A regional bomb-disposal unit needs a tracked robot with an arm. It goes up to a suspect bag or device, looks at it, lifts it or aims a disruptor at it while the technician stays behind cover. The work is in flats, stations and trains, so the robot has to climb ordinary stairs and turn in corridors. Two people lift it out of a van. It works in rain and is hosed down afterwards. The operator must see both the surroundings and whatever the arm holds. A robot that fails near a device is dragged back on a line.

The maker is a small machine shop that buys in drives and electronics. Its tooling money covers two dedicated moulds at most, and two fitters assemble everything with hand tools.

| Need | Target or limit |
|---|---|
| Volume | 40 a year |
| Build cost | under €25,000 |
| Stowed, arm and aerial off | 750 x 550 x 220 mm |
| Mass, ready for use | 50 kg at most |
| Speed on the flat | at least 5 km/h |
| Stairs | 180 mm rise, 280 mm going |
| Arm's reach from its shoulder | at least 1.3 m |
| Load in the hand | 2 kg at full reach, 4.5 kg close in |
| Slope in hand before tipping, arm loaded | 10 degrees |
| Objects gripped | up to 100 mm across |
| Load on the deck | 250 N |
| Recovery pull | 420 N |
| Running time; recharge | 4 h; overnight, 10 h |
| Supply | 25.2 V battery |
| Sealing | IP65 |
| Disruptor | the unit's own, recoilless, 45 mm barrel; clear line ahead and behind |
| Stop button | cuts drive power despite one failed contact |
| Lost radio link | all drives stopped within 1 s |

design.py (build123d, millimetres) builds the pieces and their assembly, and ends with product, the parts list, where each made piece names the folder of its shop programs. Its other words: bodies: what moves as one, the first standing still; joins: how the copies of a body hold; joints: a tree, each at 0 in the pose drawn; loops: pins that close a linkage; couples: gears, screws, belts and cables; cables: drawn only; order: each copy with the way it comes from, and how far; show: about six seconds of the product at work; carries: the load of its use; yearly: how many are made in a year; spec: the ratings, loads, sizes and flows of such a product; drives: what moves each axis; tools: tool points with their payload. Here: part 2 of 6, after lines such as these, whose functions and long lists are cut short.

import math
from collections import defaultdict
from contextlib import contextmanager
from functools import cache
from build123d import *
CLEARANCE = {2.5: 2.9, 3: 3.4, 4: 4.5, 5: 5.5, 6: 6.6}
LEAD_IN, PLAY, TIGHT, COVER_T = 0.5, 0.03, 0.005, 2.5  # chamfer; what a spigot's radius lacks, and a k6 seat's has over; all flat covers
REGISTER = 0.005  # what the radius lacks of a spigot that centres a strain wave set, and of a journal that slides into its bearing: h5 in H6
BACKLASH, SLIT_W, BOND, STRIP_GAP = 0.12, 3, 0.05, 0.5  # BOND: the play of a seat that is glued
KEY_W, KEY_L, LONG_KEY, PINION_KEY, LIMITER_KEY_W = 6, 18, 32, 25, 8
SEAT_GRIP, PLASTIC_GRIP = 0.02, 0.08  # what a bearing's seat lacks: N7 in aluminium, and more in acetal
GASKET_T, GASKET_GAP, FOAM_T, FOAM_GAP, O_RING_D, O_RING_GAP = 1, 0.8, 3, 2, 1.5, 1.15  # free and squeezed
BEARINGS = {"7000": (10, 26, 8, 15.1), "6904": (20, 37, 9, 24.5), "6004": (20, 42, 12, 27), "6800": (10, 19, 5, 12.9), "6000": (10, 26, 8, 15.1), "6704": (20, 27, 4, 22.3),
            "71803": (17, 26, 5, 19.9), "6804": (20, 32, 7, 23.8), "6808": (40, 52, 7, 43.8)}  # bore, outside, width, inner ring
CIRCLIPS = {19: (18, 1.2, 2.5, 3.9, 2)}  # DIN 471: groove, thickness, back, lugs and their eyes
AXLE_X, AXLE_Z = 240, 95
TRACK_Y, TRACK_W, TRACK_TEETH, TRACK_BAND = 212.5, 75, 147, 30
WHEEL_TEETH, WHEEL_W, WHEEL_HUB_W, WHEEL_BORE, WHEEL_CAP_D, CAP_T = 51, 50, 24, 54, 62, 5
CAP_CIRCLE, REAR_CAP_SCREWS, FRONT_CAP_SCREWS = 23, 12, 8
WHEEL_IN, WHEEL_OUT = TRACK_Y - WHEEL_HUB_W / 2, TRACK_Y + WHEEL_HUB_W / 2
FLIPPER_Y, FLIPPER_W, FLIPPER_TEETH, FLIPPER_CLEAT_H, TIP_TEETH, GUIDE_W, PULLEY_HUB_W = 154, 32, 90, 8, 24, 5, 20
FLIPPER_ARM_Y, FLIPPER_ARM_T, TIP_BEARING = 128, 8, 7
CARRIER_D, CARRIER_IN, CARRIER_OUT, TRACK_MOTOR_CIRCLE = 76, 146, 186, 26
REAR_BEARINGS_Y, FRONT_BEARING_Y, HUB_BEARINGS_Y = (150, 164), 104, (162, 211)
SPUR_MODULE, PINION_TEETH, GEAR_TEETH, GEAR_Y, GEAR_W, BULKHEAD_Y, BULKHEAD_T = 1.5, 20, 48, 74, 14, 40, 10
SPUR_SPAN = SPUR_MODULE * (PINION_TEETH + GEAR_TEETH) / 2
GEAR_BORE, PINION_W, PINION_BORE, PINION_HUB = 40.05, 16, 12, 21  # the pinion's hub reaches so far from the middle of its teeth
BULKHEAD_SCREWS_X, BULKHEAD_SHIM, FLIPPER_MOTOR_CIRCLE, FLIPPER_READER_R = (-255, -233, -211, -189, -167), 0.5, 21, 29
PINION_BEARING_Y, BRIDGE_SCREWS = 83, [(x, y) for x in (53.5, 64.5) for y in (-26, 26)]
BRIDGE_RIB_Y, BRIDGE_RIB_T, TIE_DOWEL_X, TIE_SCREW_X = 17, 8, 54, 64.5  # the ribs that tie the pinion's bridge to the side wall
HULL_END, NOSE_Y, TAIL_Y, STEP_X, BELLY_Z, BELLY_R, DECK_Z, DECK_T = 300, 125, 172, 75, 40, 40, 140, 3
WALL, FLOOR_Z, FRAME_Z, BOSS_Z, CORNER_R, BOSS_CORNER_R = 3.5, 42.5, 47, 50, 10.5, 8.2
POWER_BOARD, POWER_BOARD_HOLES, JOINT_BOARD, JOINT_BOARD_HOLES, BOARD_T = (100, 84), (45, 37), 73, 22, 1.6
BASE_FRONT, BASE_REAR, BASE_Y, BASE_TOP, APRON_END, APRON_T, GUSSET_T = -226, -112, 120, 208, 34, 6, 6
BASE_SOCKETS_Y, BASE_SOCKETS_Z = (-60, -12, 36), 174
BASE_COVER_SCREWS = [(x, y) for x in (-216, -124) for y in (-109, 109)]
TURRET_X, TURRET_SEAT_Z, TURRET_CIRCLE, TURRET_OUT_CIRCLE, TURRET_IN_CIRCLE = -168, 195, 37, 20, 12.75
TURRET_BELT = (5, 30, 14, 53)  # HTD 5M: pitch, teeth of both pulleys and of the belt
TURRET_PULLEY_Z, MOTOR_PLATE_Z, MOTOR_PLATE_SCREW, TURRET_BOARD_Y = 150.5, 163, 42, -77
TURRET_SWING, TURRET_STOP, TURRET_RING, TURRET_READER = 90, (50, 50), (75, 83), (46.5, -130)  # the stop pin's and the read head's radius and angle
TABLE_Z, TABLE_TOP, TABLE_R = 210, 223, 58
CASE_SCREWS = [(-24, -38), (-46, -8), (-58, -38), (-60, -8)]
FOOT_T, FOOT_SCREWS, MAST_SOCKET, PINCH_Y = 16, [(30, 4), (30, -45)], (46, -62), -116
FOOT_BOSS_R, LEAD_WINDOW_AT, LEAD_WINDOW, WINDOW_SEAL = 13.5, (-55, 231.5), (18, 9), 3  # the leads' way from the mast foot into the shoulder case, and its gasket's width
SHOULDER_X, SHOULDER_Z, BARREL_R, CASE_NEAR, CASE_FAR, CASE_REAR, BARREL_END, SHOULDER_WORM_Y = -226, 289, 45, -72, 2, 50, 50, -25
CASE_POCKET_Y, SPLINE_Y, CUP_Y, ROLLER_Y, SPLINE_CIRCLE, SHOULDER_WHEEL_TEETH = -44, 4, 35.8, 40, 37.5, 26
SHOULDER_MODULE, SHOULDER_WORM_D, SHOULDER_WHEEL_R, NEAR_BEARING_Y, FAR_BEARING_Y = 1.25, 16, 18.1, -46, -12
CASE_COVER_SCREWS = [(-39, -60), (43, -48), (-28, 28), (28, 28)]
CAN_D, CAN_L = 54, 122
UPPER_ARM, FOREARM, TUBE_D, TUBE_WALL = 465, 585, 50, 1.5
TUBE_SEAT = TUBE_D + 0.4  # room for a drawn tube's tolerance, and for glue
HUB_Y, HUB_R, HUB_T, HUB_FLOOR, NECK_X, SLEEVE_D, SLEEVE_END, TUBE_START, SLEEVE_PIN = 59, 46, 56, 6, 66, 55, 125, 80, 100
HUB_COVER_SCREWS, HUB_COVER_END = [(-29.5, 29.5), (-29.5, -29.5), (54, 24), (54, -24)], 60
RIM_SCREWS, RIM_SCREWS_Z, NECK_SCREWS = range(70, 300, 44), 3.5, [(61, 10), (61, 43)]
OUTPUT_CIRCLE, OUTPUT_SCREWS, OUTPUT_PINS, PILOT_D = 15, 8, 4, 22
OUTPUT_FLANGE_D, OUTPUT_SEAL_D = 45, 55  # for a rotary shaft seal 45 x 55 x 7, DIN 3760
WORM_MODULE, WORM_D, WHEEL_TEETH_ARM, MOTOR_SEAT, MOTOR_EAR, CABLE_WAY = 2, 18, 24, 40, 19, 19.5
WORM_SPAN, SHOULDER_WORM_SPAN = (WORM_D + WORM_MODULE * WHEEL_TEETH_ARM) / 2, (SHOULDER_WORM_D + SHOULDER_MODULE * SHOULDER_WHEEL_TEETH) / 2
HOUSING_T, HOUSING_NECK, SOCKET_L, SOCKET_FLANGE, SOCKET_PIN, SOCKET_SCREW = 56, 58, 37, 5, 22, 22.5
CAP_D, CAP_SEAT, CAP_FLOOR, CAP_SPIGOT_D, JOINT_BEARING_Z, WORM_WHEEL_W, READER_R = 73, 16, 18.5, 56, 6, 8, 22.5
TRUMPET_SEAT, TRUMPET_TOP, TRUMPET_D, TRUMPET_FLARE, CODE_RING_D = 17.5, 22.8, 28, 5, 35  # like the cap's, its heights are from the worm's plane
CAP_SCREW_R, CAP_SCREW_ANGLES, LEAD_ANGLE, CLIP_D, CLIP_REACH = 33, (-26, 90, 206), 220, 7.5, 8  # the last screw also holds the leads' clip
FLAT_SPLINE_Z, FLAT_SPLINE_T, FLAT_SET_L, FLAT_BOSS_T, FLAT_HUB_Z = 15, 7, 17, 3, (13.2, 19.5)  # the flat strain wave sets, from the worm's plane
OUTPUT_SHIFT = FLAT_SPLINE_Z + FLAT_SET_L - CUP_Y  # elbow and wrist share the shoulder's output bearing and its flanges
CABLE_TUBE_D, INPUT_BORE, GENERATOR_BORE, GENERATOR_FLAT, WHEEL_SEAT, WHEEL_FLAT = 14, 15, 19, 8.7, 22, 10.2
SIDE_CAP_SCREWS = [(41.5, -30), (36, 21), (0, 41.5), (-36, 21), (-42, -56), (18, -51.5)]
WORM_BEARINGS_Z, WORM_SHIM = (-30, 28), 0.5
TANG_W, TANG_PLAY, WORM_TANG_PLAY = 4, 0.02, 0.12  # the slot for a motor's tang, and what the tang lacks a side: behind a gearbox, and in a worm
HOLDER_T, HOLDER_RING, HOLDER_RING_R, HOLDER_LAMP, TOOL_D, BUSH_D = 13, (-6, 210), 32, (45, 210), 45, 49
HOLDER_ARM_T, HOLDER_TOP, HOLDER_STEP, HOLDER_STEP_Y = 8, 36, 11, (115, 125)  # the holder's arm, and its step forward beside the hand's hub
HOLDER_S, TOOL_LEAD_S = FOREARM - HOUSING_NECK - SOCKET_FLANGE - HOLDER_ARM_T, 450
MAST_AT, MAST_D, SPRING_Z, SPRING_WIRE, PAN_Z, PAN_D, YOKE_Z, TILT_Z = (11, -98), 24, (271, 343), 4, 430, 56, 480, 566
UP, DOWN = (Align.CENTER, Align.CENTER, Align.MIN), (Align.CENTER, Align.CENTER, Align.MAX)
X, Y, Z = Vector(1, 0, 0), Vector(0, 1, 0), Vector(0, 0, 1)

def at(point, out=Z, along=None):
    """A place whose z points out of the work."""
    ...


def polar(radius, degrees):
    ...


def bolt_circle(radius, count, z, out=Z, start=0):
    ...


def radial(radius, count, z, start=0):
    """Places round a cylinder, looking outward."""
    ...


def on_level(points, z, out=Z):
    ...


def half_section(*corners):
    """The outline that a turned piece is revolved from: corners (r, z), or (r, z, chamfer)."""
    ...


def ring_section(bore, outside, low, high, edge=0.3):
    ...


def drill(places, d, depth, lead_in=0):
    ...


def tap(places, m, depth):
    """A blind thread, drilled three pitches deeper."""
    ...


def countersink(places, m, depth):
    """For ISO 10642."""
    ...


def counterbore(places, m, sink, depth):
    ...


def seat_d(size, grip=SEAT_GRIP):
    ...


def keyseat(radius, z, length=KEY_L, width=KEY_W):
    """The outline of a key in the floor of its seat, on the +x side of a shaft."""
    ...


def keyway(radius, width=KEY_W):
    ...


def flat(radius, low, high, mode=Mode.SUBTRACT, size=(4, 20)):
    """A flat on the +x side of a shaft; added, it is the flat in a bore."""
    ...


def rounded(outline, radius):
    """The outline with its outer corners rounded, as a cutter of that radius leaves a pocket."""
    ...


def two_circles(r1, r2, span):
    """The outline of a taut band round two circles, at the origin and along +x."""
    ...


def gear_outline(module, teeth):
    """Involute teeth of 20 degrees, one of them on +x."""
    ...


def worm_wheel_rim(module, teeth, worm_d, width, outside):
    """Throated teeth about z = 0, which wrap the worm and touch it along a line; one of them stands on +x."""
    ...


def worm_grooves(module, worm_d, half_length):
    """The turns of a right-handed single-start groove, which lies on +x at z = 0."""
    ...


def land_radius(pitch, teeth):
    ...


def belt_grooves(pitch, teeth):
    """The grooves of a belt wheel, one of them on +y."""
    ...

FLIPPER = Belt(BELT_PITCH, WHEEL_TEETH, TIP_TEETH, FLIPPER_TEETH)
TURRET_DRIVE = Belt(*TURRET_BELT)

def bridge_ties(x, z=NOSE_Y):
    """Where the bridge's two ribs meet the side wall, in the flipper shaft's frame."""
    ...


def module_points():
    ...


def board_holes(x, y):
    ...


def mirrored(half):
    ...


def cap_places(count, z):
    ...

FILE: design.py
def make_rear_hub():
    """The end screw clamps it, through the seal's sleeve and the outer bearing, against the axle's collar.."""
    r, end = WHEEL_BORE / 2 - PLAY, WHEEL_OUT - 0.2
    with BuildPart() as hub:
        revolve(half_section((9, CARRIER_OUT + 2, 0.3), (16, CARRIER_OUT + 2, 0.5), (16, WHEEL_IN - 4), (33, WHEEL_IN - 4, 0.5), (33, WHEEL_IN), (r, WHEEL_IN), (r, end, LEAD_IN), (9, end, 0.3)), Axis.Z)
        extrude(keyseat(WHEEL_BORE / 2, TRACK_Y), KEY_W, mode=Mode.SUBTRACT)
        keyway(9)
        tap(cap_places(REAR_CAP_SCREWS, end), 3, 7.5)
    return hub.part


def make_rear_cap():
    with BuildPart() as cap:
        revolve(ring_section(35, WHEEL_CAP_D, 0, CAP_T, 0.5), Axis.Z)
        counterbore(cap_places(REAR_CAP_SCREWS, CAP_T), 3, 3, CAP_T)
    return cap.part


def make_front_cap():
    with BuildPart() as cap:
        revolve(half_section((0, 0), (WHEEL_CAP_D / 2, 0, 0.5), (WHEEL_CAP_D / 2, CAP_T, 0.5), (10, CAP_T, 0.5), (10, CAP_T - 1.5), (0, CAP_T - 1.5)), Axis.Z)
        counterbore(cap_places(FRONT_CAP_SCREWS, CAP_T), 3, 3, CAP_T)
        drill([at((0, 0, CAP_T))], 4, CAP_T)  # M4, to draw the cap off; a screw plugs it
    return cap.part


def make_end_washer():
    with BuildPart() as washer:
        revolve(ring_section(CLEARANCE[6], 23, 0, 2), Axis.Z)
    return washer.part


def make_front_hub():
    r, seat, end, flange = WHEEL_BORE / 2 - PLAY, seat_d("6804") / 2, WHEEL_OUT - 0.2, FLIPPER_Y - PULLEY_HUB_W / 2
    low, high = HUB_BEARINGS_Y[0] + 7, HUB_BEARINGS_Y[1]
    with BuildPart() as hub:
        revolve(half_section((17.5, flange - 3, LEAD_IN), (33, flange - 3, 0.5), (33, flange), (r, flange), (r, 169), (19, 169), (19, 198), (r, 198), (r, end, LEAD_IN),
                             (seat, end, LEAD_IN), (seat, high), (14, high), (14, low), (seat, low), (seat, low - 8, LEAD_IN), (17.5, low - 8)), Axis.Z)
        for z in (FLIPPER_Y + 0.5, TRACK_Y):
            extrude(keyseat(WHEEL_BORE / 2, z), KEY_W, mode=Mode.SUBTRACT)
        tap(cap_places(FRONT_CAP_SCREWS, end), 3, 7.5)
    return hub.part


def sleeve(bore, outside, length):
    with BuildPart() as tube:
        revolve(ring_section(bore, outside, 0, length), Axis.Z)
    return tube.part


def make_wheel_spacer():
    return sleeve(WHEEL_BORE + 0.1, 60, WHEEL_IN - FLIPPER_Y - PULLEY_HUB_W / 2)


def make_bearing_spacer():
    return sleeve(20.2, 23.5, HUB_BEARINGS_Y[1] - HUB_BEARINGS_Y[0] - 7)


def make_seal_sleeve():
    return sleeve(20.05, 25, FLIPPER_ARM_Y - FRONT_BEARING_Y - 12)


SHAFT_WAIST = [(13, GEAR_Y - 43), (10, GEAR_Y - 53), (10, 17 - FRONT_BEARING_Y), (13, 7 - FRONT_BEARING_Y)]  # left of the limiter the shaft is no thicker than its ends


def make_flipper_shaft():
    """Only the seats of the hull's bearings are tight."""
    end, seat_end = HUB_BEARINGS_Y[1] + 6.7, FRONT_BEARING_Y + 12
    with BuildPart() as shaft:
        revolve(half_section(*mirrored([(0, -end), (9.99, -end, LEAD_IN), (9.99, -seat_end - 1), (10 + TIGHT, -seat_end), (10 + TIGHT, -FRONT_BEARING_Y), (12.5, -FRONT_BEARING_Y, LEAD_IN)])), Axis.Z)
        revolve(half_section(*SHAFT_WAIST), Axis.Z, mode=Mode.SUBTRACT)
        for radius, z, width in ((10, -FLIPPER_ARM_Y - LONG_KEY / 2, KEY_W), (10, FLIPPER_ARM_Y + LONG_KEY / 2, KEY_W), (12.5, GEAR_Y, LIMITER_KEY_W)):
            extrude(keyseat(radius, z, LONG_KEY, width), width, mode=Mode.SUBTRACT)
        tap([at((0, 0, end)), at((0, 0, -end), -Z)], 6, 12)
    return shaft.part


def make_flipper_arm():
    outer = FLIPPER_ARM_Y + FLIPPER_ARM_T
    with BuildPart() as arm:
        extrude(Pos(0, 0, FLIPPER_ARM_Y) * two_circles(32, 18, FLIPPER.span), FLIPPER_ARM_T, dir=Z)
        with Locations((0, 0, outer)):
            Cylinder(17, LONG_KEY - FLIPPER_ARM_T, align=UP)
        extrude(Pos(48, 0, outer) * two_circles(21, 12, FLIPPER.span - 96), 6, dir=-Z, mode=Mode.SUBTRACT)
        for width, depth in ((CLEARANCE[6], FLIPPER_ARM_T), (11.5, 3)):  # the tip axle slides here to tension the belt
            with BuildSketch(Plane.XY.offset(FLIPPER_ARM_Y)):
                with Locations((FLIPPER.span - 2, 0)):
                    SlotCenterToCenter(8, width)
            extrude(amount=depth, mode=Mode.SUBTRACT)
        drill([at((0, 0, FLIPPER_ARM_Y), -Z)], 20.04, LONG_KEY, LEAD_IN)
        keyway(10)
    return arm.part


def make_tip_axle():
    low, reach = FLIPPER_ARM_Y + FLIPPER_ARM_T, TIP_BEARING + 5
    with BuildPart() as pin:
        revolve(half_section((0, low), (9, low, 0.3), (9, FLIPPER_Y - reach - 2, 0.5), (6.3, FLIPPER_Y - reach - 2), (6.3, FLIPPER_Y - reach), (5 + TIGHT, FLIPPER_Y - reach),
                             (5 + TIGHT, FLIPPER_Y + reach, LEAD_IN), (0, FLIPPER_Y + reach)), Axis.Z)
        tap([at((0, 0, low), -Z), at((0, 0, FLIPPER_Y + reach))], 6, 10)
    return pin.part


def make_flipper_gear(stock=0):
    """Case-hardened, then ground in its bore and on both faces, which the limiter grips. stock: what these have more until then.."""
    face = GEAR_W / 2 + stock
    with BuildPart() as gear:
        extrude(gear_outline(SPUR_MODULE, GEAR_TEETH), face, both=True)
        drill([at((0, 0, face))], GEAR_BORE - 2 * stock, 2 * face, LEAD_IN + 2 * stock)
    return gear.part


PINION_JOURNAL_D, PINION_SHOULDER = BEARINGS["6804"][0] + 2 * TIGHT, PINION_BEARING_Y - GEAR_Y
PINION_END = PINION_SHOULDER + BEARINGS["6804"][2]


def make_flipper_pinion(stock=0):
    """Its teeth are case-hardened."""
    journal = PINION_JOURNAL_D / 2 + stock
    with BuildPart() as pinion:
        extrude(gear_outline(SPUR_MODULE, PINION_TEETH), PINION_W / 2, both=True)
        revolve(half_section((0, -PINION_HUB), (11.9, -PINION_HUB, 0.5), (11.9, PINION_SHOULDER), (journal, PINION_SHOULDER), (journal, PINION_END, LEAD_IN + stock), (0, PINION_END)), Axis.Z)
        drill([at((0, 0, -PINION_HUB), -Z)], PINION_BORE - 2 * stock, PINION_HUB + PINION_END, LEAD_IN + stock)
        keyway(PINION_BORE / 2, 4)
        drill([at((0, 12, -15), Y)], 4, 7)
    return pinion.part


def reader_holes(radius):
    return [(y, radius) for y in (-7, 7)]


def make_bulkhead():
    """Stands across the flipper shaft, which is its z."""
    floor = AXLE_Z - FLOOR_Z - BULKHEAD_SHIM
    with BuildPart() as plate:
        with BuildSketch(Plane.XY.offset(BULKHEAD_Y)):
            Polygon((-28, -16), (-12, -34), (66, -34), (82, -20), (82, floor), (-21, floor), (-21, 40), (-28, 16), align=None)
            with Locations((9, 31.5)):
                SlotOverall(44, 12.5, mode=Mode.SUBTRACT)
        extrude(amount=BULKHEAD_T)
        face = BULKHEAD_Y + BULKHEAD_T
        drill([at((0, 0, face))], 44, BULKHEAD_T, LEAD_IN)
        drill([at((SPUR_SPAN, 0, face))], 28, BULKHEAD_T)
        countersink([Pos(SPUR_SPAN, 0) * p for p in bolt_circle(FLIPPER_MOTOR_CIRCLE, 4, face, start=45)], 5, BULKHEAD_T)
        tap([at((x + AXLE_X, floor, BULKHEAD_Y + BULKHEAD_T / 2), Y) for x in BULKHEAD_SCREWS_X], 4, 11)
        drill(on_level(BRIDGE_SCREWS, face), 5, BULKHEAD_T)
        tap(on_level(reader_holes(-FLIPPER_READER_R), BULKHEAD_Y, -Z), 2.5, 6)
    return plate.part


def make_bulkhead_shim():
    """Picked to bring the bulkhead's bush to the height of the hull's bearings.."""
    with BuildPart() as shim:
        with BuildSketch():
            with Locations((sum(BULKHEAD_SCREWS_X) / len(BULKHEAD_SCREWS_X), 0)):
                Rectangle(100, BULKHEAD_T)
        extrude(amount=BULKHEAD_SHIM)
        drill(on_level([(x, 0) for x in BULKHEAD_SCREWS_X], BULKHEAD_SHIM), 4.8, BULKHEAD_SHIM)
    return shim.part


def make_pinion_bridge():
    """Carries the pinion's outer end, which spares the motor's shaft. It stands on the bulkhead, in its coordinates, and two ribs tie it to the side wall.."""
    foot, under, top = BULKHEAD_Y + BULKHEAD_T, PINION_BEARING_Y - 0.5, PINION_BEARING_Y + 8.5
    with BuildPart() as bridge:
        with BuildSketch(Plane.XY.offset(under)) as plan:
            with Locations((SPUR_SPAN, 0)):
                Circle(20.5)
            with Locations((59, 0)):
                Rectangle(22, 64)
            fillet([v for v in plan.vertices() if 19 < abs(v.Y) < 22 or 5 < abs(v.Y) < 9], 5.5)
        extrude(amount=top - under)
        with Locations((59, -26.25, foot), (59, 26.25, foot)):
            Box(22, 11.5, under - foot, align=UP)
        with Locations(*bridge_ties(59, top)):
            Box(22, BRIDGE_RIB_T, NOSE_Y - WALL - top, align=UP)
        drill(bridge_ties(TIE_DOWEL_X, NOSE_Y - WALL), 4 + BOND, 15)  # deep enough to drive the dowel clear of the wall
        tap(bridge_ties(TIE_SCREW_X, NOSE_Y - WALL), 4, 10)
        drill([at((SPUR_SPAN, 0, under), -Z)], seat_d("6804"), 7.5, LEAD_IN)
        drill([at((SPUR_SPAN, 0, top))], 25, top - under)
        drill(on_level(BRIDGE_SCREWS, top), CLEARANCE[5], top - foot)
    return bridge.part


# ---------------------------------------------------------------- arm base and turret
TURRET_MOTOR_Y = TURRET_DRIVE.span
TURRET_READ_HEAD = Pos(TURRET_X, 0, BASE_TOP - 4) * Rot(0, 0, TURRET_READER[1] - 90) * Pos(0, TURRET_READER[0])
TURRET_STOP_PIN, TURRET_RING_Z = Pos(TURRET_X, 0, BASE_TOP) * Pos(polar(*TURRET_STOP)), TABLE_Z - 5.7


def base_room(ledges):
    with BuildSketch() as room:
        with Locations(((BASE_FRONT + BASE_REAR - 1) / 2, 0)):
            Rectangle(BASE_REAR - BASE_FRONT - 9, 2 * BASE_Y - 10)
        with Locations(*((x + math.copysign(8, x - TURRET_X), y + math.copysign(8, y)) for x, y in BASE_COVER_SCREWS)):
            RectangleRounded(24, 24, 4, mode=Mode.SUBTRACT)
        if ledges:
            with Locations(*((TURRET_X + s * (MOTOR_PLATE_SCREW + 10), TURRET_MOTOR_Y) for s in (-1, 1))):
                SlotCenterToCenter(20, 10, mode=Mode.SUBTRACT)
    return rounded(room.sketch, 6.5)


def base_bay(side):
    """The high room beside the reducer's well. It wraps round the well where neither the stop pin nor the read head stands."""
    with BuildSketch() as bay:
        with Locations((TURRET_X, side * 146), (TURRET_X - side * 100, side * 112)):
            Rectangle(200, 200)
        with Locations((TURRET_X, 0)):
            Circle(46.5, mode=Mode.SUBTRACT)
        add(base_room(True), mode=Mode.INTERSECT)
    return rounded(bay.sketch, 6.4)


def base_cover_plan(gap):
    with BuildSketch() as plan:
        with Locations(((BASE_FRONT + BASE_REAR - 1) / 2, 0)):
            RectangleRounded(BASE_REAR - BASE_FRONT - 5 - 2 * gap, 2 * BASE_Y - 6 - 2 * gap, 6.5 - gap)
    return plan.sketch


def make_arm_base():
    """In the robot's own coordinates."""
    apron, ceiling, boss = DECK_Z + APRON_T, BASE_TOP - 4, TURRET_SEAT_Z - 9
    with BuildPart() as base:
        with BuildSketch(Plane.XZ) as side:
            Polygon((BASE_FRONT, DECK_Z), (APRON_END, DECK_Z), (APRON_END, apron), (2, apron), (BASE_REAR, BASE_TOP), (BASE_FRONT, BASE_TOP), align=None)
            fillet([v for v in side.vertices() if abs(v.X - 2) < 0.1], 12)
        extrude(amount=BASE_Y, both=True)
        chamfer(base.edges().group_by(Axis.Z)[-1].filter_by(Axis.X), 4)
        with BuildSketch(Plane.XY.offset(apron)):  # between the gussets
            with Locations((BASE_REAR + 100, 0)):
                RectangleRounded(200, 2 * (BASE_Y - GUSSET_T), 8.5)
        extrude(amount=100, mode=Mode.SUBTRACT)
        with BuildSketch(Plane.XY.offset(DECK_Z)):
            with Locations((APRON_END, 0)):
                RectangleRounded(40, 170, 12)
        extrude(amount=APRON_T, mode=Mode.SUBTRACT)
        with BuildSketch(Plane.XY.offset(DECK_Z)):
            with Locations((BASE_REAR + 61, 0)):
                RectangleRounded(118, 186, 10.5)
        extrude(amount=APRON_T - 2, mode=Mode.SUBTRACT)
        extrude(Pos(0, 0, DECK_Z) * base_cover_plan(0), COVER_T + 0.2, dir=Z, mode=Mode.SUBTRACT)
        extrude(Pos(0, 0, DECK_Z) * base_room(False), MOTOR_PLATE_Z - DECK_Z, dir=Z, mode=Mode.SUBTRACT)
        extrude(Pos(0, 0, DECK_Z) * base_room(True), boss - DECK_Z, dir=Z, mode=Mode.SUBTRACT)
        for s in (-1, 1):
            extrude(Pos(0, 0, DECK_Z) * base_bay(s), ceiling - DECK_Z, dir=Z, mode=Mode.SUBTRACT)
        drill([at((TURRET_X, 0, BASE_TOP))], 86, BASE_TOP - TURRET_SEAT_Z)
        drill([at((BASE_FRONT, 0, TURRET_SEAT_Z + 2.5), -X)], 4, 17)  # drains the well
        drill([TURRET_STOP_PIN], 8 + BOND, 12)
        with BuildSketch(Plane(TURRET_READ_HEAD)):
            with Locations((0, -2)):
                RectangleRounded(25, 17, 4.2)
        extrude(amount=4, mode=Mode.SUBTRACT)
        tap([TURRET_READ_HEAD * p for p in on_level(reader_holes(0), 0)], 2.5, 6)
        drill([TURRET_READ_HEAD * Pos(0, 2.5)], 6, ceiling - boss)
        drill([at((TURRET_X, 0, TURRET_SEAT_Z))], 64, 9, LEAD_IN)
        drill([Pos(TURRET_X, 0) * p for p in bolt_circle(TURRET_CIRCLE, 12, TURRET_SEAT_Z)], 3, 9)
        tap(on_level([(TURRET_X + s * MOTOR_PLATE_SCREW, TURRET_MOTOR_Y) for s in (-1, 1)], MOTOR_PLATE_Z, -Z), 4, 8.5)
        tap(on_level(BASE_COVER_SCREWS, DECK_Z + COVER_T + 0.2, -Z), 3, 7)
        drill([at((BASE_REAR, y, BASE_SOCKETS_Z), X) for y in BASE_SOCKETS_Y], 16, 6)  # M16 x 1
        drill(on_level(module_points()[:2], apron), 6.1, APRON_T)
        drill(on_level(module_points()[2:], apron), CLEARANCE[6], APRON_T)
    return base.part


def turret_board_holes():
    return [(TURRET_X + x, TURRET_BOARD_Y + y) for x, y in board_holes(JOINT_BOARD_HOLES, JOINT_BOARD_HOLES)]


def make_base_cover():
    with BuildPart() as cover:
        extrude(base_cover_plan(0.3), COVER_T, dir=Z)
        countersink(on_level(BASE_COVER_SCREWS, 0, -Z), 3, COVER_T)
        countersink(on_level(turret_board_holes(), 0, -Z), 3, COVER_T)
    return cover.part


def make_motor_plate():
    with BuildPart() as plate:
        with BuildSketch():
            Polygon((-48, -6), (-18, -21), (18, -21), (48, -6), (48, 6), (18, 21), (-18, 21), (-48, 6), align=None)
            with Locations((-MOTOR_PLATE_SCREW, 0), (MOTOR_PLATE_SCREW, 0)):  # slots to tension the belt
                SlotCenterToCenter(3, CLEARANCE[4], rotation=90, mode=Mode.SUBTRACT)
            Circle(8.1, mode=Mode.SUBTRACT)
        extrude(amount=COVER_T)
        countersink(bolt_circle(16, 4, 0, -Z, 45), 3, COVER_T)
    return plate.part


def turret_pulley_section():
    return half_section((8.8, 0), (land_radius(*TURRET_BELT[:2]), 0), (land_radius(*TURRET_BELT[:2]), 11), (16, 11, 0.3), (16, 9), (8.8, 9))


def make_turret_pulley():
    with BuildPart() as pulley:
        revolve(turret_pulley_section(), Axis.Z)
        extrude(belt_grooves(*TURRET_BELT[:2]), 11, mode=Mode.SUBTRACT)
        counterbore(bolt_circle(TURRET_IN_CIRCLE, 6, 0, -Z), 3, 3.2, 9)
    return pulley.part


def table_screws(z):
    """Nine of the output's twelve: the shoulder case stands on the others."""
    return [p for p in bolt_circle(TURRET_OUT_CIRCLE, 12, z) if p.position.X > -5 or p.position.Y > 5]


def make_turntable():
    with BuildPart() as table:
        with BuildSketch(Plane.XY.offset(TABLE_Z)) as plan:
            with BuildLine():
                Polyline(polar(TABLE_R, 150), (-68, 0), (-68, CASE_NEAR), (TABLE_R, CASE_NEAR), (TABLE_R, 0))
                ThreePointArc((TABLE_R, 0), (0, TABLE_R), polar(TABLE_R, 150))
            make_face()
            fillet(plan.vertices().group_by(Axis.Y)[0], 6)
        extrude(amount=TABLE_TOP - TABLE_Z)
        with BuildSketch(Plane.XY.offset(TABLE_Z)):  # the stop pin's slot, which ends just past the range, and a pocket
            SlotArc(Edge.make_three_point_arc(*(polar(TURRET_STOP[0], TURRET_STOP[1] + k * TURRET_SWING) for k in (-1, 0, 1))), 11)
            with Locations((-5, -59)):
                RectangleRounded(118, 19, 8.5)
        extrude(amount=9, mode=Mode.SUBTRACT)
        with Locations((0, 0, TURRET_RING_Z)):  # the code ring's seat
            Cylinder(TURRET_RING[0] / 2, TABLE_Z - TURRET_RING_Z, align=UP)
        drill([at((0, 0, TURRET_RING_Z), -Z)], 66, TABLE_Z + 2.5 - TURRET_RING_Z)
        drill([at((0, 0, TABLE_Z + 2.5), -Z)], 54, TURRET_SEAT_Z + 20 - TABLE_Z - 2.5, LEAD_IN)
        drill([at((0, 0, TABLE_TOP))], 20.2, 1.5)
        drill([at((0, 0, TABLE_TOP - 1.5))], 17, 13)
        counterbore(table_screws(TABLE_TOP), 3, 3.3, 13)
        counterbore(on_level(CASE_SCREWS, TABLE_Z, -Z), 5, 5.5, 13)
        drill(on_level(FOOT_SCREWS, TABLE_TOP), 5, 13)
    return table.part


def lead_window(beyond=0):
    """In a plane across x, at the robot's own y and z."""
    with BuildSketch() as window:
        with Locations(LEAD_WINDOW_AT):
            SlotOverall(*(size + 2 * beyond for size in LEAD_WINDOW))
    return window.sketch


def make_window_gasket():
    """It lies in a rebate of the shoulder case, and the mast foot squeezes it until the two meet.."""
    with BuildPart() as gasket:
        extrude(lead_window(WINDOW_SEAL - 0.1) - lead_window(), FOAM_T, dir=Z)
    return gasket.part


def make_mast_foot():
    """It also covers the cables' way from the turret's bore to the shoulder and the mast's socket: a flange runs all round that way, and is bolted down on sealant."""
    edge, top = SHOULDER_X + CASE_REAR - TURRET_X, TABLE_TOP + FOOT_T
    with BuildPart() as foot:
        with BuildSketch(Plane.XY.offset(TABLE_TOP)) as plan:
            Polygon((0, FOOT_BOSS_R), (edge, 0), (edge, -123), (34, -123), (34, -75), (57, -75), (57, -49), (38, -49), (38, FOOT_BOSS_R), align=None)
            Circle(FOOT_BOSS_R)
            fillet([v for v in plan.vertices() if v.X > 30], 5.5)
            fillet([v for v in plan.vertices() if v.X < 0 and v.Y < MAST_AT[1]], 16)
            fillet([v for v in plan.vertices() if abs(v.X - edge) < 0.01 and v.Y > -FOOT_BOSS_R], 4.2)
        extrude(amount=FOOT_T)
        with BuildSketch() as way:
            Polygon((-2, 0), (-2, -69), (54, -69), (54, -54), (16, -54), (16, 0), align=None)
            Circle(8.5)
        extrude(Pos(0, 0, TABLE_TOP) * rounded(way.sketch, 4.5), FOOT_T - 4, dir=Z, mode=Mode.SUBTRACT)
        extrude(Plane.YZ.offset(edge) * lead_window(), 11, dir=X, mode=Mode.SUBTRACT)
        with Locations((0, SHOULDER_WORM_Y, top)):  # the motor's can passes over it
            Box(200, 22, 2, align=DOWN, mode=Mode.SUBTRACT)
        drill([at((*MAST_AT, top))], MAST_D + 0.04, FOOT_T, LEAD_IN)
        with Locations((MAST_AT[0], PINCH_Y, top)):
            Box(SLIT_W, 24, FOOT_T, align=DOWN, mode=Mode.SUBTRACT)
        pinch = at((34, PINCH_Y, TABLE_TOP + FOOT_T / 2), X)
        drill([pinch], 5, 34 - edge)
        drill([pinch], CLEARANCE[5], 34 - MAST_AT[0])
        counterbore(on_level(FOOT_SCREWS, top), 5, 5.5, FOOT_T)
        drill([at((*MAST_SOCKET, top))], 12, 4)  # M12 x 1
    return foot.part


# ---------------------------------------------------------------- shoulder; the turned pieces' z is the robot's y
CASE_FOOT = TABLE_TOP - SHOULDER_Z


def case_outline():
    with BuildSketch() as outline:
        with BuildLine():
            Polyline((-BARREL_R, 0), (-BARREL_R, CASE_FOOT), (CASE_REAR, CASE_FOOT), (CASE_REAR, 7), polar(BARREL_R, 35))
            ThreePointArc(polar(BARREL_R, 35), (0, BARREL_R), (-BARREL_R, 0))
        make_face()
    return outline.sketch


def worm_bore(seat):
    """The bore for a worm and its two bearings, and the threads of its motor."""
    drill([seat], seat_d("7000"), MOTOR_SEAT - WORM_BEARINGS_Z[0], LEAD_IN)
    drill([seat], 22, MOTOR_SEAT - WORM_BEARINGS_Z[0] + 1.5)
    tap([seat * Pos(s * MOTOR_EAR, 0) for s in (-1, 1)], 3, 7)


SHOULDER_MOTOR_SEAT = at((MOTOR_SEAT, SHOULDER_WORM_Y, -SHOULDER_WORM_SPAN), X, Z)
SHOULDER_CAP = at((0, NEAR_BEARING_Y + JOINT_BEARING_Z + 7, 0), -Y, X)  # in this frame the bearing ends where the elbow's does
SHOULDER_CAP_SCREWS = [(-READER_R, 0), (READER_R, 0)]
CAN_LOCK = at((45, CASE_NEAR + COVER_T, -SHOULDER_WORM_SPAN), -Y)


def spline_screws(z):
    return bolt_circle(SPLINE_CIRCLE, 12, z, start=15)


def case_room():
    with BuildSketch() as room:
        Circle(BARREL_R - 4)
        with Locations((-2.5, CASE_FOOT / 2 + 1.5)):
            Rectangle(77, -CASE_FOOT - 3)
        with Locations((-10, 0)):
            Rectangle(92, 200, mode=Mode.INTERSECT)
        with Locations(*CASE_COVER_SCREWS):
            Circle(4.5, mode=Mode.SUBTRACT)
    return rounded(room.sketch, 5.5)

def make_shoulder_case():
    near, rear = CASE_NEAR + COVER_T, Plane.YZ.offset(CASE_REAR)
    with BuildPart() as case:
        extrude(Plane.XZ.offset(-near) * case_outline(), CASE_FAR - near, dir=Y)
        with Locations(at((0, CASE_FAR, 0), Y)):
            Cylinder(42.5 - REGISTER, SPLINE_Y - CASE_FAR, align=UP)
        extrude(Plane.XZ.offset(-near) * case_room(), CASE_POCKET_Y - near, dir=Y, mode=Mode.SUBTRACT)
        with BuildSketch(Plane.XZ.offset(-CASE_POCKET_Y)):
            for angles in ((66, 90, 114), (157, 170, 183)):
                SlotArc(Edge.make_three_point_arc(*(polar(33.5, a) for a in angles)), 13)
            with Locations((-19.5, -51)):
                RectangleRounded(27, 22, 6.5)
            with Locations((8, -45.5)):
                SlotOverall(36, 11)
            with Locations((17, -51)):
                RectangleRounded(22, 22, 5.5)
        extrude(amount=CASE_POCKET_Y - FAR_BEARING_Y, mode=Mode.SUBTRACT)
        with BuildSketch(Plane.XZ.offset(-CASE_POCKET_Y)):  # the motor's plugs pass here
            with Locations((30, -SHOULDER_WORM_SPAN)):
                SlotOverall(22, 11, rotation=90)
        extrude(amount=-4, mode=Mode.SUBTRACT)
        drill([at((0, CASE_POCKET_Y, 0), -Y)], seat_d("6904"), FAR_BEARING_Y - 1 - CASE_POCKET_Y, LEAD_IN)
        drill([at((0, CASE_POCKET_Y, 0), -Y)], seat_d("6804"), FAR_BEARING_Y + 7 - CASE_POCKET_Y)
        for d, depth in ((66, 1), (28, 10)):
            drill([at((0, SPLINE_Y, 0), Y)], d, depth)
        tap([at((0, 0, 0), Y, X) * p for p in spline_screws(SPLINE_Y)], 4, 11.5)
        drill([SHOULDER_MOTOR_SEAT * Pos(0, 0, CASE_REAR - MOTOR_SEAT)], TUBE_D, CASE_REAR - MOTOR_SEAT, LEAD_IN)
        worm_bore(SHOULDER_MOTOR_SEAT)
        with BuildSketch(rear):  # windows for the leads, with their plugs on
            with Locations((SHOULDER_WORM_Y - CABLE_WAY, -SHOULDER_WORM_SPAN)):
                SlotOverall(16, 9, rotation=90)
            add(Pos(0, -SHOULDER_Z) * lead_window())
        extrude(amount=-21, mode=Mode.SUBTRACT)
        extrude(rear * Pos(0, -SHOULDER_Z) * lead_window(WINDOW_SEAL), FOAM_GAP, dir=-X, mode=Mode.SUBTRACT)
        with BuildSketch(Plane.XZ.offset(-CASE_FAR)):  # the mast foot's boss reaches in here, round the turret's bore
            with Locations((CASE_REAR, CASE_FOOT)):
                RectangleRounded(22, 2 * FOOT_T + 1, 5.2)
        extrude(amount=CASE_FAR + FOOT_BOSS_R + 0.5, mode=Mode.SUBTRACT)
        drill([CAN_LOCK], 4, SHOULDER_WORM_Y - TUBE_D / 2 - near + 1)
        tap([at((x, near, z), -Y) for x, z in CASE_COVER_SCREWS], 3, 7)
        tap([at((x, CASE_POCKET_Y, z), -Y) for x, z in SHOULDER_CAP_SCREWS], 3, 9.5)
        tap([at((x + TURRET_X - SHOULDER_X, y, CASE_FOOT), -Z) for x, y in CASE_SCREWS], 5, 10)
    return case.part


def make_shoulder_cover():
    with BuildPart() as cover:
        extrude(case_outline(), COVER_T, dir=Z)
        countersink(on_level(CASE_COVER_SCREWS, COVER_T), 3, COVER_T)
    return cover.part


def cover_gasket(outline, room, screw_points):
    with BuildPart() as gasket:
        extrude(outline, GASKET_T, dir=Z)
        extrude(room, GASKET_T, dir=Z, mode=Mode.SUBTRACT)
        drill(on_level(screw_points, GASKET_T), CLEARANCE[3], GASKET_T)
    return gasket.part


def make_shoulder_gasket():
    return cover_gasket(case_outline(), case_room(), CASE_COVER_SCREWS)


def make_motor_can():
    step = CASE_REAR - MOTOR_SEAT
    with BuildPart() as can:
        revolve(half_section((22.5, 0, 0.3), (TUBE_D / 2 - PLAY, 0, LEAD_IN), (TUBE_D / 2 - PLAY, step), (CAN_D / 2, step), (CAN_D / 2, CAN_L, 1), (0, CAN_L), (0, CAN_L - 3), (22.5, CAN_L - 3)), Axis.Z)
        drill([at((0, TUBE_D / 2, step / 2), Y)], 4.2, 4)  # a set screw pins it here
    return can.part


def barrel_bore(low, shift=0):
    """A barrel from its outer face inward: the crossed roller bearing's seat, and the room for the cup, down to low."""
    seat, roller, end = 32.5 - SEAT_GRIP / 2, ROLLER_Y + shift, BARREL_END + shift - 0.1
    return [(seat, end, LEAD_IN), (seat, roller), (29, roller), (29, roller - 3), (33, roller - 3), (33, low)]


def lightening_holes(z):
    """Between a barrel's screws, under its retainer.."""
    return bolt_circle(SPLINE_CIRCLE, 12, z)


def make_shoulder_barrel():
    with BuildPart() as barrel:
        revolve(half_section((42.5, CASE_FAR + 0.1, LEAD_IN), (BARREL_R, CASE_FAR + 0.1, 0.3), (BARREL_R, BARREL_END - 0.1, 0.5), *barrel_bore(SPLINE_Y + 10), (42.5, SPLINE_Y + 10)), Axis.Z)
        drill(spline_screws(BARREL_END), CLEARANCE[4], BARREL_END - SPLINE_Y - 10)
        drill(lightening_holes(BARREL_END), 6, BARREL_END - SPLINE_Y - 10)
    return barrel.part


def retainer(radius, m, sink):
    seat = OUTPUT_SEAL_D / 2
    with BuildPart() as ring:
        revolve(half_section((28, BARREL_END), (radius, BARREL_END, 0.5), (radius, HUB_Y - 0.5, 0.5), (seat, HUB_Y - 0.5, LEAD_IN), (seat, BARREL_END + 0.8), (28, BARREL_END + 0.8)), Axis.Z)
        counterbore(spline_screws(HUB_Y - 0.5), m, sink, 9)
    return ring.part


def make_shoulder_retainer():
    return retainer(BARREL_R, 4, 4.5)


def output_places(z, out=Z):
    return bolt_circle(OUTPUT_CIRCLE, OUTPUT_SCREWS, z, out, 180 / OUTPUT_SCREWS)


def output_pins(z):
    """Dowels between the screws carry the torque."""
    return bolt_circle(OUTPUT_CIRCLE, OUTPUT_PINS, z)


def make_shoulder_output():
    with BuildPart() as shaft:
        revolve(half_section((10, CUP_Y, LEAD_IN), (20, CUP_Y), (20, CUP_Y + 1.2), (23, CUP_Y + 1.2), (23, ROLLER_Y), (20 + TIGHT, ROLLER_Y), (20 + TIGHT, BARREL_END - 0.1, LEAD_IN), (10, BARREL_END - 0.1, LEAD_IN)), Axis.Z)
        drill(output_places(BARREL_END), CLEARANCE[4], 15)
        drill(output_pins(BARREL_END), 4 + BOND, 15)
    return shaft.part


def make_shoulder_flange():
    """Its rim bears on the roller bearing's inner ring, and the seal runs on it.."""
    pilot, rim = PILOT_D / 2 - PLAY, OUTPUT_FLANGE_D / 2
    with BuildPart() as flange:
        revolve(half_section((7.5, BARREL_END - 4, 0.5), (10 - PLAY, BARREL_END - 4, LEAD_IN), (10 - PLAY, BARREL_END), (rim, BARREL_END), (rim, HUB_Y, LEAD_IN),
                             (pilot, HUB_Y), (pilot, HUB_Y + 3, LEAD_IN), (7.5, HUB_Y + 3, 1)), Axis.Z)
        drill(output_places(HUB_Y), CLEARANCE[4], HUB_Y - BARREL_END)
        drill(output_pins(HUB_Y), 4 + BOND, HUB_Y - BARREL_END)
    return flange.part


CUP_FLOOR, CABLE_TUBE_TOP, CABLE_TUBE_END = CUP_Y - 5.3, CUP_Y + 3.5, TRUMPET_SEAT - 0.3


def make_nut_ring():
    """Its pilot is a light press fit in the cup and in the output, and so centres one on the other.."""
    bore, pilot = (CABLE_TUBE_D + BOND) / 2, 10 + TIGHT
    with BuildPart() as ring:
        revolve(half_section((bore, CUP_FLOOR - 6, 0.3), (10.5, CUP_FLOOR - 6), (10.5, CUP_FLOOR - 7), (20, CUP_FLOOR - 7, 0.5), (20, CUP_FLOOR, 0.5), (pilot, CUP_FLOOR), (pilot, CABLE_TUBE_TOP, LEAD_IN), (bore, CABLE_TUBE_TOP, 0.5)), Axis.Z)
        drill(output_places(CUP_FLOOR), 4, 7)
        drill(output_pins(CUP_FLOOR), 4 + BOND, 7)
    return ring.part


def cable_tube(low, high):
    """Guards the leads from the spinning input shaft, and turns the trumpet with the encoder's ring. A Micro-Fit 2 x 2 plug passes its bore.."""
    with BuildPart() as tube:
        with BuildSketch(Plane.XY.offset(low)):
            Circle(CABLE_TUBE_D / 2)
            Circle(CABLE_TUBE_D / 2 - 0.5, mode=Mode.SUBTRACT)
        extrude(amount=high - low)
    return tube.part


def make_shoulder_cable_tube():
    return cable_tube(SHOULDER_CAP.position.Y - CABLE_TUBE_END, CABLE_TUBE_TOP)


def make_lead_trumpet():
    """A bell mouth over the cable tube's free end, which carries the code ring. It runs in a bearing of its own, and is bonded on the tube with room to follow that bearing.."""
    bore, seat, journal, low = CABLE_TUBE_D / 2 - 0.5, CABLE_TUBE_D / 2 + 0.15, 10 + TIGHT, CAP_FLOOR - 4.8
    with BuildPart() as trumpet:
        revolve(half_section((seat, low, 0.3), (journal, low, LEAD_IN), (journal, CAP_FLOOR), (11, CAP_FLOOR), (11, CAP_FLOOR + 0.5), (TRUMPET_D / 2, CAP_FLOOR + 0.5), (TRUMPET_D / 2, TRUMPET_TOP, 0.3),
                             (bore, TRUMPET_TOP), (bore, TRUMPET_SEAT), (seat, TRUMPET_SEAT)), Axis.Z)
        fillet(trumpet.edges().filter_by(GeomType.CIRCLE).group_by(Axis.Z)[-1].sort_by(SortBy.RADIUS)[0], TRUMPET_FLARE)
    return trumpet.part


def cap_bore():
    """An encoder cap from its face inward: the seat of the trumpet's bearing, and the shoulder between that and the input shaft's."""
    seat, floor = seat_d("6704", SEAT_GRIP / 2) / 2, CAP_FLOOR - BEARINGS["6704"][2]
    return [(seat, CAP_FLOOR, 0.3), (seat, floor), (12.5, floor), (12.5, JOINT_BEARING_Z + 7)]


def make_shoulder_encoder_cap():
    """The input shaft's bearing stands proud of the case: the cap is centred on it, and retains it.."""
    foot, pilot, top = SHOULDER_CAP.position.Y - CASE_POCKET_Y, BEARINGS["6904"][1] / 2 + 0.01, JOINT_BEARING_Z + 7
    with BuildPart() as cap:
        revolve(half_section(*cap_bore(), (pilot, top), (pilot, foot, 0.3), (27, foot, 0.3), (27, CAP_FLOOR, 0.3)), Axis.Z)
        drill(on_level(SHOULDER_CAP_SCREWS, CAP_FLOOR), CLEARANCE[3], CAP_FLOOR - foot)
        tap(on_level(reader_holes(READER_R), CAP_FLOOR), 2.5, 5)
    return cap.part


def make_turret_cable_tube():
    """It hangs by its collar, which the mast foot holds down.."""
    r, top = 8.5 + PLASTIC_GRIP / 2, TABLE_TOP - TURRET_PULLEY_Z - 1
    with BuildPart() as tube:
        revolve(half_section((7.5, 0, 0.3), (r, 0, LEAD_IN), (r, top - 1.5), (10, top - 1.5), (10, top), (7.5, top, 0.5)), Axis.Z)
    return tube.part


def generator_seat(low, high):
    """An input shaft's end: the wave generator's seat and its circlip's groove, and back to the bore."""
    seat, (groove, t, *_) = GENERATOR_BORE / 2 - 0.01, CIRCLIPS[GENERATOR_BORE]
    return [(seat, low), (seat, high), (groove / 2, high), (groove / 2, high + t + 0.1), (seat, high + t + 0.1), (seat, high + t + 1.6, 0.3), (INPUT_BORE / 2, high + t + 1.6, 0.3)]


def make_input_shaft():
    top, seat = SPLINE_Y + 10, 10 + TIGHT
    with BuildPart() as shaft:
        revolve(half_section((INPUT_BORE / 2, NEAR_BEARING_Y, 0.3), (seat, NEAR_BEARING_Y, LEAD_IN), (seat, SHOULDER_WORM_Y + 6), (11.8, SHOULDER_WORM_Y + 6), (11.8, FAR_BEARING_Y), (seat, FAR_BEARING_Y),
                             (seat, SPLINE_Y - 5.2, 0.2), *generator_seat(SPLINE_Y - 5.2, top)), Axis.Z)
        flat(GENERATOR_FLAT, SPLINE_Y - 3, top + 3)
        flat(9.5, SHOULDER_WORM_Y - 12, SHOULDER_WORM_Y - 5)
    return shaft.part


WHEEL_LOCK = at((14, 0, -9), X)


def make_shoulder_worm_wheel():
    with BuildPart() as wheel:
        add(worm_wheel_rim(SHOULDER_MODULE, SHOULDER_WHEEL_TEETH, SHOULDER_WORM_D, 12, SHOULDER_WHEEL_R))
        revolve(half_section((0, -12), (12.2, -12), (12.2, -11.5), (14, -11.5, 0.3), (14, 0), (0, 0)), Axis.Z)
        drill([at((0, 0, 6))], 20.04, 18, 0.3)
        drill([WHEEL_LOCK], 3, 5)
    return wheel.part


# ---------------------------------------------------------------- links and worm joints
def hub_outline(end):
    with BuildSketch() as outline:
        Circle(HUB_R)
        with Locations((NECK_X / 2, 0)):
            Rectangle(NECK_X, HUB_T + 1)
        fillet([v for v in outline.vertices() if 20 < v.X < HUB_R], 25)
        with Locations((end - 100, 0)):
            Rectangle(200, 200, mode=Mode.INTERSECT)
    return outline.sketch


HUB_TUBE = at((0, 0, HUB_T / 2), X, Y)  # the tube's axis in a hub
SLEEVE_PINS, TOOL_LEAD = radial(SLEEVE_D / 2, 4, SLEEVE_PIN, 45), at((0, -TUBE_D / 2, TOOL_LEAD_S), -Y)


def hub_screws():
    """The small screws round a hub's rim, and on both sides of its neck."""
    rim = [at((*polar(HUB_R, a), RIM_SCREWS_Z), Vector(*polar(1, a), 0), Z) for a in RIM_SCREWS]
    return rim + [at((x, s * (HUB_T + 1) / 2, z), s * Y) for x, z in NECK_SCREWS for s in (-1, 1)]


def hub_room():
    with BuildSketch() as room:
        Circle(HUB_R - 3)
        with Locations((28, 0)):
            Rectangle(56, 48)
        with Locations(*HUB_COVER_SCREWS):
            Circle(3.6, mode=Mode.SUBTRACT)
    return rounded(room.sketch, 6.5)


def make_link_hub():
    rim = HUB_T - COVER_T - GASKET_GAP
    with BuildPart() as hub:
        extrude(hub_outline(NECK_X), HUB_T, dir=Z)
        with Locations((HUB_COVER_END + 0.2, 0, rim)):
            Box(200, 200, HUB_T - rim, align=(Align.MAX, Align.CENTER, Align.MIN), mode=Mode.SUBTRACT)
        with Locations(HUB_TUBE * Pos(0, 0, NECK_X)):
            Cylinder(SLEEVE_D / 2, SLEEVE_END - NECK_X, align=UP)
        mouth = HUB_TUBE * Pos(0, 0, SLEEVE_END)
        drill([mouth], TUBE_SEAT, SLEEVE_END - TUBE_START, LEAD_IN)
        drill([HUB_TUBE * p for p in SLEEVE_PINS], 4, 4)
        tap(hub_screws(), 2.5, 4.8)
        drill([mouth], 42, SLEEVE_END - 48)
        drill([mouth], TUBE_D - 2 * TUBE_WALL, SLEEVE_END - NECK_X)
        extrude(Pos(0, 0, HUB_FLOOR) * hub_room(), HUB_T, dir=Z, mode=Mode.SUBTRACT)
        drill([at((0, 0, 0), -Z)], PILOT_D, HUB_FLOOR, LEAD_IN)
        drill(output_places(HUB_FLOOR), CLEARANCE[4], HUB_FLOOR)
        drill(output_pins(HUB_FLOOR), 4 + BOND, HUB_FLOOR)
        drill(on_level(board_holes(JOINT_BOARD_HOLES, JOINT_BOARD_HOLES), HUB_FLOOR), 3, HUB_FLOOR)
        tap(on_level(HUB_COVER_SCREWS, rim), 3, 6.5)
    return hub.part


def make_hub_cover():
    with BuildPart() as cover:
        extrude(hub_outline(HUB_COVER_END), COVER_T, dir=Z)
        countersink(on_level(HUB_COVER_SCREWS, COVER_T), 3, COVER_T)
    return cover.part


def make_hub_gasket():
    return cover_gasket(hub_outline(HUB_COVER_END), hub_room(), HUB_COVER_SCREWS)


def arm_tube(link):
    """z runs from the axis of the hub that holds it."""
    with BuildPart() as tube:
        with BuildSketch(Plane.XY.offset(TUBE_START)):
            Circle(TUBE_D / 2)
            Circle(TUBE_D / 2 - TUBE_WALL, mode=Mode.SUBTRACT)
        extrude(amount=link - HOUSING_NECK - 2 - TUBE_START)
        drill([*SLEEVE_PINS, *radial(SLEEVE_D / 2, 2, link - HOUSING_NECK - SOCKET_PIN, 90)], 4.2, 6)
        if link == FOREARM:
            drill([TOOL_LEAD], 6, 4)
    return tube.part


def make_upper_arm_tube():
    return arm_tube(UPPER_ARM)


def make_forearm_tube():
    return arm_tube(FOREARM)


HOUSING_MOTOR_SEAT, HOUSING_FACE = (at((-x, -WORM_SPAN, 0), -X, Y) for x in (MOTOR_SEAT, HOUSING_NECK))
SOCKET_PINS, SOCKET_SCREWS = radial(SLEEVE_D / 2, 2, SOCKET_PIN, 90), board_holes(SOCKET_SCREW, SOCKET_SCREW)
JOINT_CAP_SCREWS = [polar(CAP_SCREW_R, a) for a in CAP_SCREW_ANGLES]


def make_tube_socket():
    """Bonded on the tube and bolted to the housing: four screws free motor and worm. z runs from the housing's face.."""
    with BuildPart() as socket:
        with BuildSketch():
            RectangleRounded(HOUSING_T, HOUSING_T, 5)
        extrude(amount=SOCKET_FLANGE)
        Cylinder(SLEEVE_D / 2, SOCKET_L, align=UP)
        Cylinder(TUBE_D / 2 - PLAY, 3, align=DOWN)
        drill([at((0, 0, SOCKET_L))], TUBE_SEAT, SOCKET_L - 2, LEAD_IN)
        drill([at((0, 0, SOCKET_L))], 46, SOCKET_L + 3)
        drill(on_level(SOCKET_SCREWS, SOCKET_FLANGE), CLEARANCE[4], SOCKET_FLANGE)
        drill(SOCKET_PINS, 4, 4)
    return socket.part


def housing_outline():
    low = -WORM_SPAN - HOUSING_T / 2
    with BuildSketch() as outline:
        with BuildLine():
            Polyline(polar(HUB_R, 140), (-HOUSING_NECK, 2), (-HOUSING_NECK, low), (-30, low), (24, low + 6), (HUB_R, -32), (HUB_R, 0))
            ThreePointArc((HUB_R, 0), (0, HUB_R), polar(HUB_R, 140))
        make_face()
    return outline.sketch


@cache
def housing_room():
    """The room under the side cap.."""
    with BuildSketch() as room:
        add(Face(housing_outline().face().outer_wire().offset_2d(-3.5)))
        with Locations((-HUB_R, 0)):
            Rectangle(200, 200, align=(Align.MIN, Align.CENTER), mode=Mode.INTERSECT)
        with Locations(*SIDE_CAP_SCREWS):
            Circle(3.8, mode=Mode.SUBTRACT)
    return rounded(room.sketch, 5.2)


def joint_screws(z):
    """Eight of the spline's twelve holes lead on into the housing; the worm's bore lies under the other four."""
    spots = spline_screws(z)
    return [p for p in spots if p.position.Y > -WORM_SPAN / 2], [p for p in spots if p.position.Y < -WORM_SPAN / 2]


def make_worm_housing():
    """The elbow's. The worm and its wheel take the first, light step, in a bath that encoder cap and motor close; the strain wave set on the +z side bears the load."""
    front, back = at((0, 0, HOUSING_T / 2)), at((0, 0, -HOUSING_T / 2), -Z)
    with BuildPart() as housing:
        extrude(housing_outline(), HOUSING_T / 2, both=True)
        tap(on_level(SIDE_CAP_SCREWS, -HOUSING_T / 2, -Z), 3, 6)
        drill([HOUSING_FACE], TUBE_D, 4, LEAD_IN)
        drill([HOUSING_FACE], 46, HOUSING_NECK - MOTOR_SEAT)
        worm_bore(HOUSING_MOTOR_SEAT)
        tap([HOUSING_FACE * p for p in on_level(SOCKET_SCREWS, 0)], 4, 8.2)
        extrude(Pos(0, 0, -CAP_SEAT) * housing_room(), HOUSING_T, dir=-Z, mode=Mode.SUBTRACT)  # it breaks into the motor's recess: the leads' window
        with BuildSketch(Plane.XY.offset(JOINT_BEARING_Z - 1)):  # pockets outside the bath's wall
            for first, last in ((-10, 14), (46, 73), (107, 134), (166, 184)):
                SlotArc(Edge.make_three_point_arc(*(polar(36, a) for a in (first, (first + last) / 2, last))), 12)
        extrude(amount=-HOUSING_T, mode=Mode.SUBTRACT)
        drill([back], CAP_SPIGOT_D, HOUSING_T / 2 + JOINT_BEARING_Z)
        drill([at((0, 0, JOINT_BEARING_Z), -Z)], seat_d("6804"), 7, LEAD_IN)
        tap(on_level(JOINT_CAP_SCREWS, -CAP_SEAT, -Z), 3, 6.5)
        drill([front], 85, HOUSING_T / 2 - FLAT_SPLINE_Z, LEAD_IN)
        for d, depth in ((66, 0.5), (28, 3)):
            drill([at((0, 0, FLAT_SPLINE_Z))], d, depth)
        tap(joint_screws(FLAT_SPLINE_Z)[0], 3, 6.5)
    return housing.part


def make_wrist_housing():
    with BuildPart() as housing:
        add(mirror(make_worm_housing(), Plane.XY, mode=Mode.PRIVATE))
    return housing.part


def make_output_cap():
    """It clamps the circular spline, and holds the output's bearing."""
    low, step, end = FLAT_SPLINE_Z + FLAT_SPLINE_T, HOUSING_T / 2 + 0.1, BARREL_END + OUTPUT_SHIFT - 0.1
    through, short = joint_screws(end)
    with BuildPart() as cap:
        revolve(half_section((42.5 - REGISTER, low, LEAD_IN), (42.5 - REGISTER, step), (HUB_R, step, 0.3), (HUB_R, end, 0.3), *barrel_bore(low, OUTPUT_SHIFT)), Axis.Z)
        drill(through, CLEARANCE[3], end - low)
        tap(short, 3, 8)
        drill(lightening_holes(end), 6, end - low)
    return cap.part


def make_joint_retainer():
    return retainer(HUB_R, 3, 5.5)


def make_encoder_cap():
    seat, top, spigot = seat_d("6804") / 2, JOINT_BEARING_Z + 7, CAP_SPIGOT_D / 2 - PLAY
    with BuildPart() as cap:
        revolve(half_section(*cap_bore(), (seat, top), (seat, JOINT_BEARING_Z, LEAD_IN), (21, JOINT_BEARING_Z), (spigot, JOINT_BEARING_Z + 5), (spigot, CAP_SEAT),
                             (CAP_D / 2, CAP_SEAT, 0.3), (CAP_D / 2, CAP_FLOOR, 0.3)), Axis.Z)
        drill(on_level(JOINT_CAP_SCREWS, CAP_FLOOR), CLEARANCE[3], CAP_FLOOR - CAP_SEAT)
        tap(on_level(reader_holes(READER_R), CAP_FLOOR), 2.5, 5)
    return cap.part


def make_side_cap():
    with BuildPart() as cap:
        extrude(housing_outline(), COVER_T, dir=Z)
        drill(on_level(SIDE_CAP_SCREWS, COVER_T), CLEARANCE[3], COVER_T)
    return cap.part


def make_side_gasket():
    return cover_gasket(housing_outline(), housing_room(), SIDE_CAP_SCREWS)


NUT_RING_SHIFT = FLAT_SPLINE_Z + FLAT_SET_L - FLAT_BOSS_T - CUP_FLOOR


def make_joint_cable_tube():
    return cable_tube(-CABLE_TUBE_END, CABLE_TUBE_TOP + NUT_RING_SHIFT)


def make_joint_shaft():
    """It takes the worm wheel's 1.1 N m to the wave generator.."""
    seat, middle, step = 10 + TIGHT, WHEEL_SEAT / 2 - 0.01, JOINT_BEARING_Z - 0.1
    with BuildPart() as shaft:
        revolve(half_section((INPUT_BORE / 2, -JOINT_BEARING_Z - 7, 0.3), (seat, -JOINT_BEARING_Z - 7, LEAD_IN), (seat, -step), (middle, -step, 0.3), (middle, step, 0.3), (seat, step),
                             (seat, FLAT_HUB_Z[0], 0.2), *generator_seat(*FLAT_HUB_Z)), Axis.Z)
        flat(WHEEL_FLAT, -JOINT_BEARING_Z, JOINT_BEARING_Z)
        flat(GENERATOR_FLAT, FLAT_HUB_Z[0] + 1, FLAT_HUB_Z[1] + 3)
    return shaft.part


def make_worm_wheel():
    with BuildSketch() as bore:
        Circle(WHEEL_SEAT / 2 + 0.01)
        with Locations((WHEEL_FLAT + 0.03, 0)):
            Rectangle(4, WHEEL_SEAT, align=(Align.MIN, Align.CENTER), mode=Mode.SUBTRACT)
    with BuildPart() as wheel:
        add(worm_wheel_rim(WORM_MODULE, WHEEL_TEETH_ARM, WORM_D, WORM_WHEEL_W, CAP_SPIGOT_D / 2 - 1))
        Cylinder(14, 2 * JOINT_BEARING_Z - 1)
        Cylinder(11.9, 2 * JOINT_BEARING_Z)
        extrude(bore.sketch, JOINT_BEARING_Z, both=True, mode=Mode.SUBTRACT)
        drill(bolt_circle(17.5, 8, WORM_WHEEL_W / 2), 5, WORM_WHEEL_W)
    return wheel.part


def tang_slot(end, depth):
    with Locations(end):
        Box(40, TANG_W, depth, align=DOWN, mode=Mode.SUBTRACT)


def arm_worm(module, worm_d):
    """Its near journal is k6. The far one is h5, and slides into a bearing that no anvil could back.."""
    (far, near), tip, seat, sliding = WORM_BEARINGS_Z, worm_d / 2 + module, 5 + TIGHT, 5 - REGISTER
    with BuildPart() as worm:
        revolve(half_section((0, far), (sliding, far, LEAD_IN), (sliding, far + 8), (6.3, far + 8), (6.3, -11), (tip, -11, 1), (tip, 11, 1), (6.3, 11), (6.3, near), (seat, near), (seat, near + 8, LEAD_IN), (0, near + 8)), Axis.Z)
        for turn in worm_grooves(module, worm_d, 11):
            add(turn, mode=Mode.SUBTRACT)
        tang_slot(at((0, 0, near + 8)), 7)
    return worm.part


def make_worm():
    return arm_worm(WORM_MODULE, WORM_D)


def make_shoulder_worm():
    return arm_worm(SHOULDER_MODULE, SHOULDER_WORM_D)


TOOL_RING, TOOL_LAMP = (Pos(*point, HOLDER_STEP) for point in (HOLDER_RING, HOLDER_LAMP))
TOOL_PINCH = TOOL_RING * at((-HOLDER_RING_R - 7, 10, HOLDER_T / 2), Y)
BUSH_SCREWS, LAMP_SCREWS = [polar(28.3, a) for a in (0, 120, 240)], [TOOL_LAMP * p for p in bolt_circle(20, 4, 0, -Z, 45)]
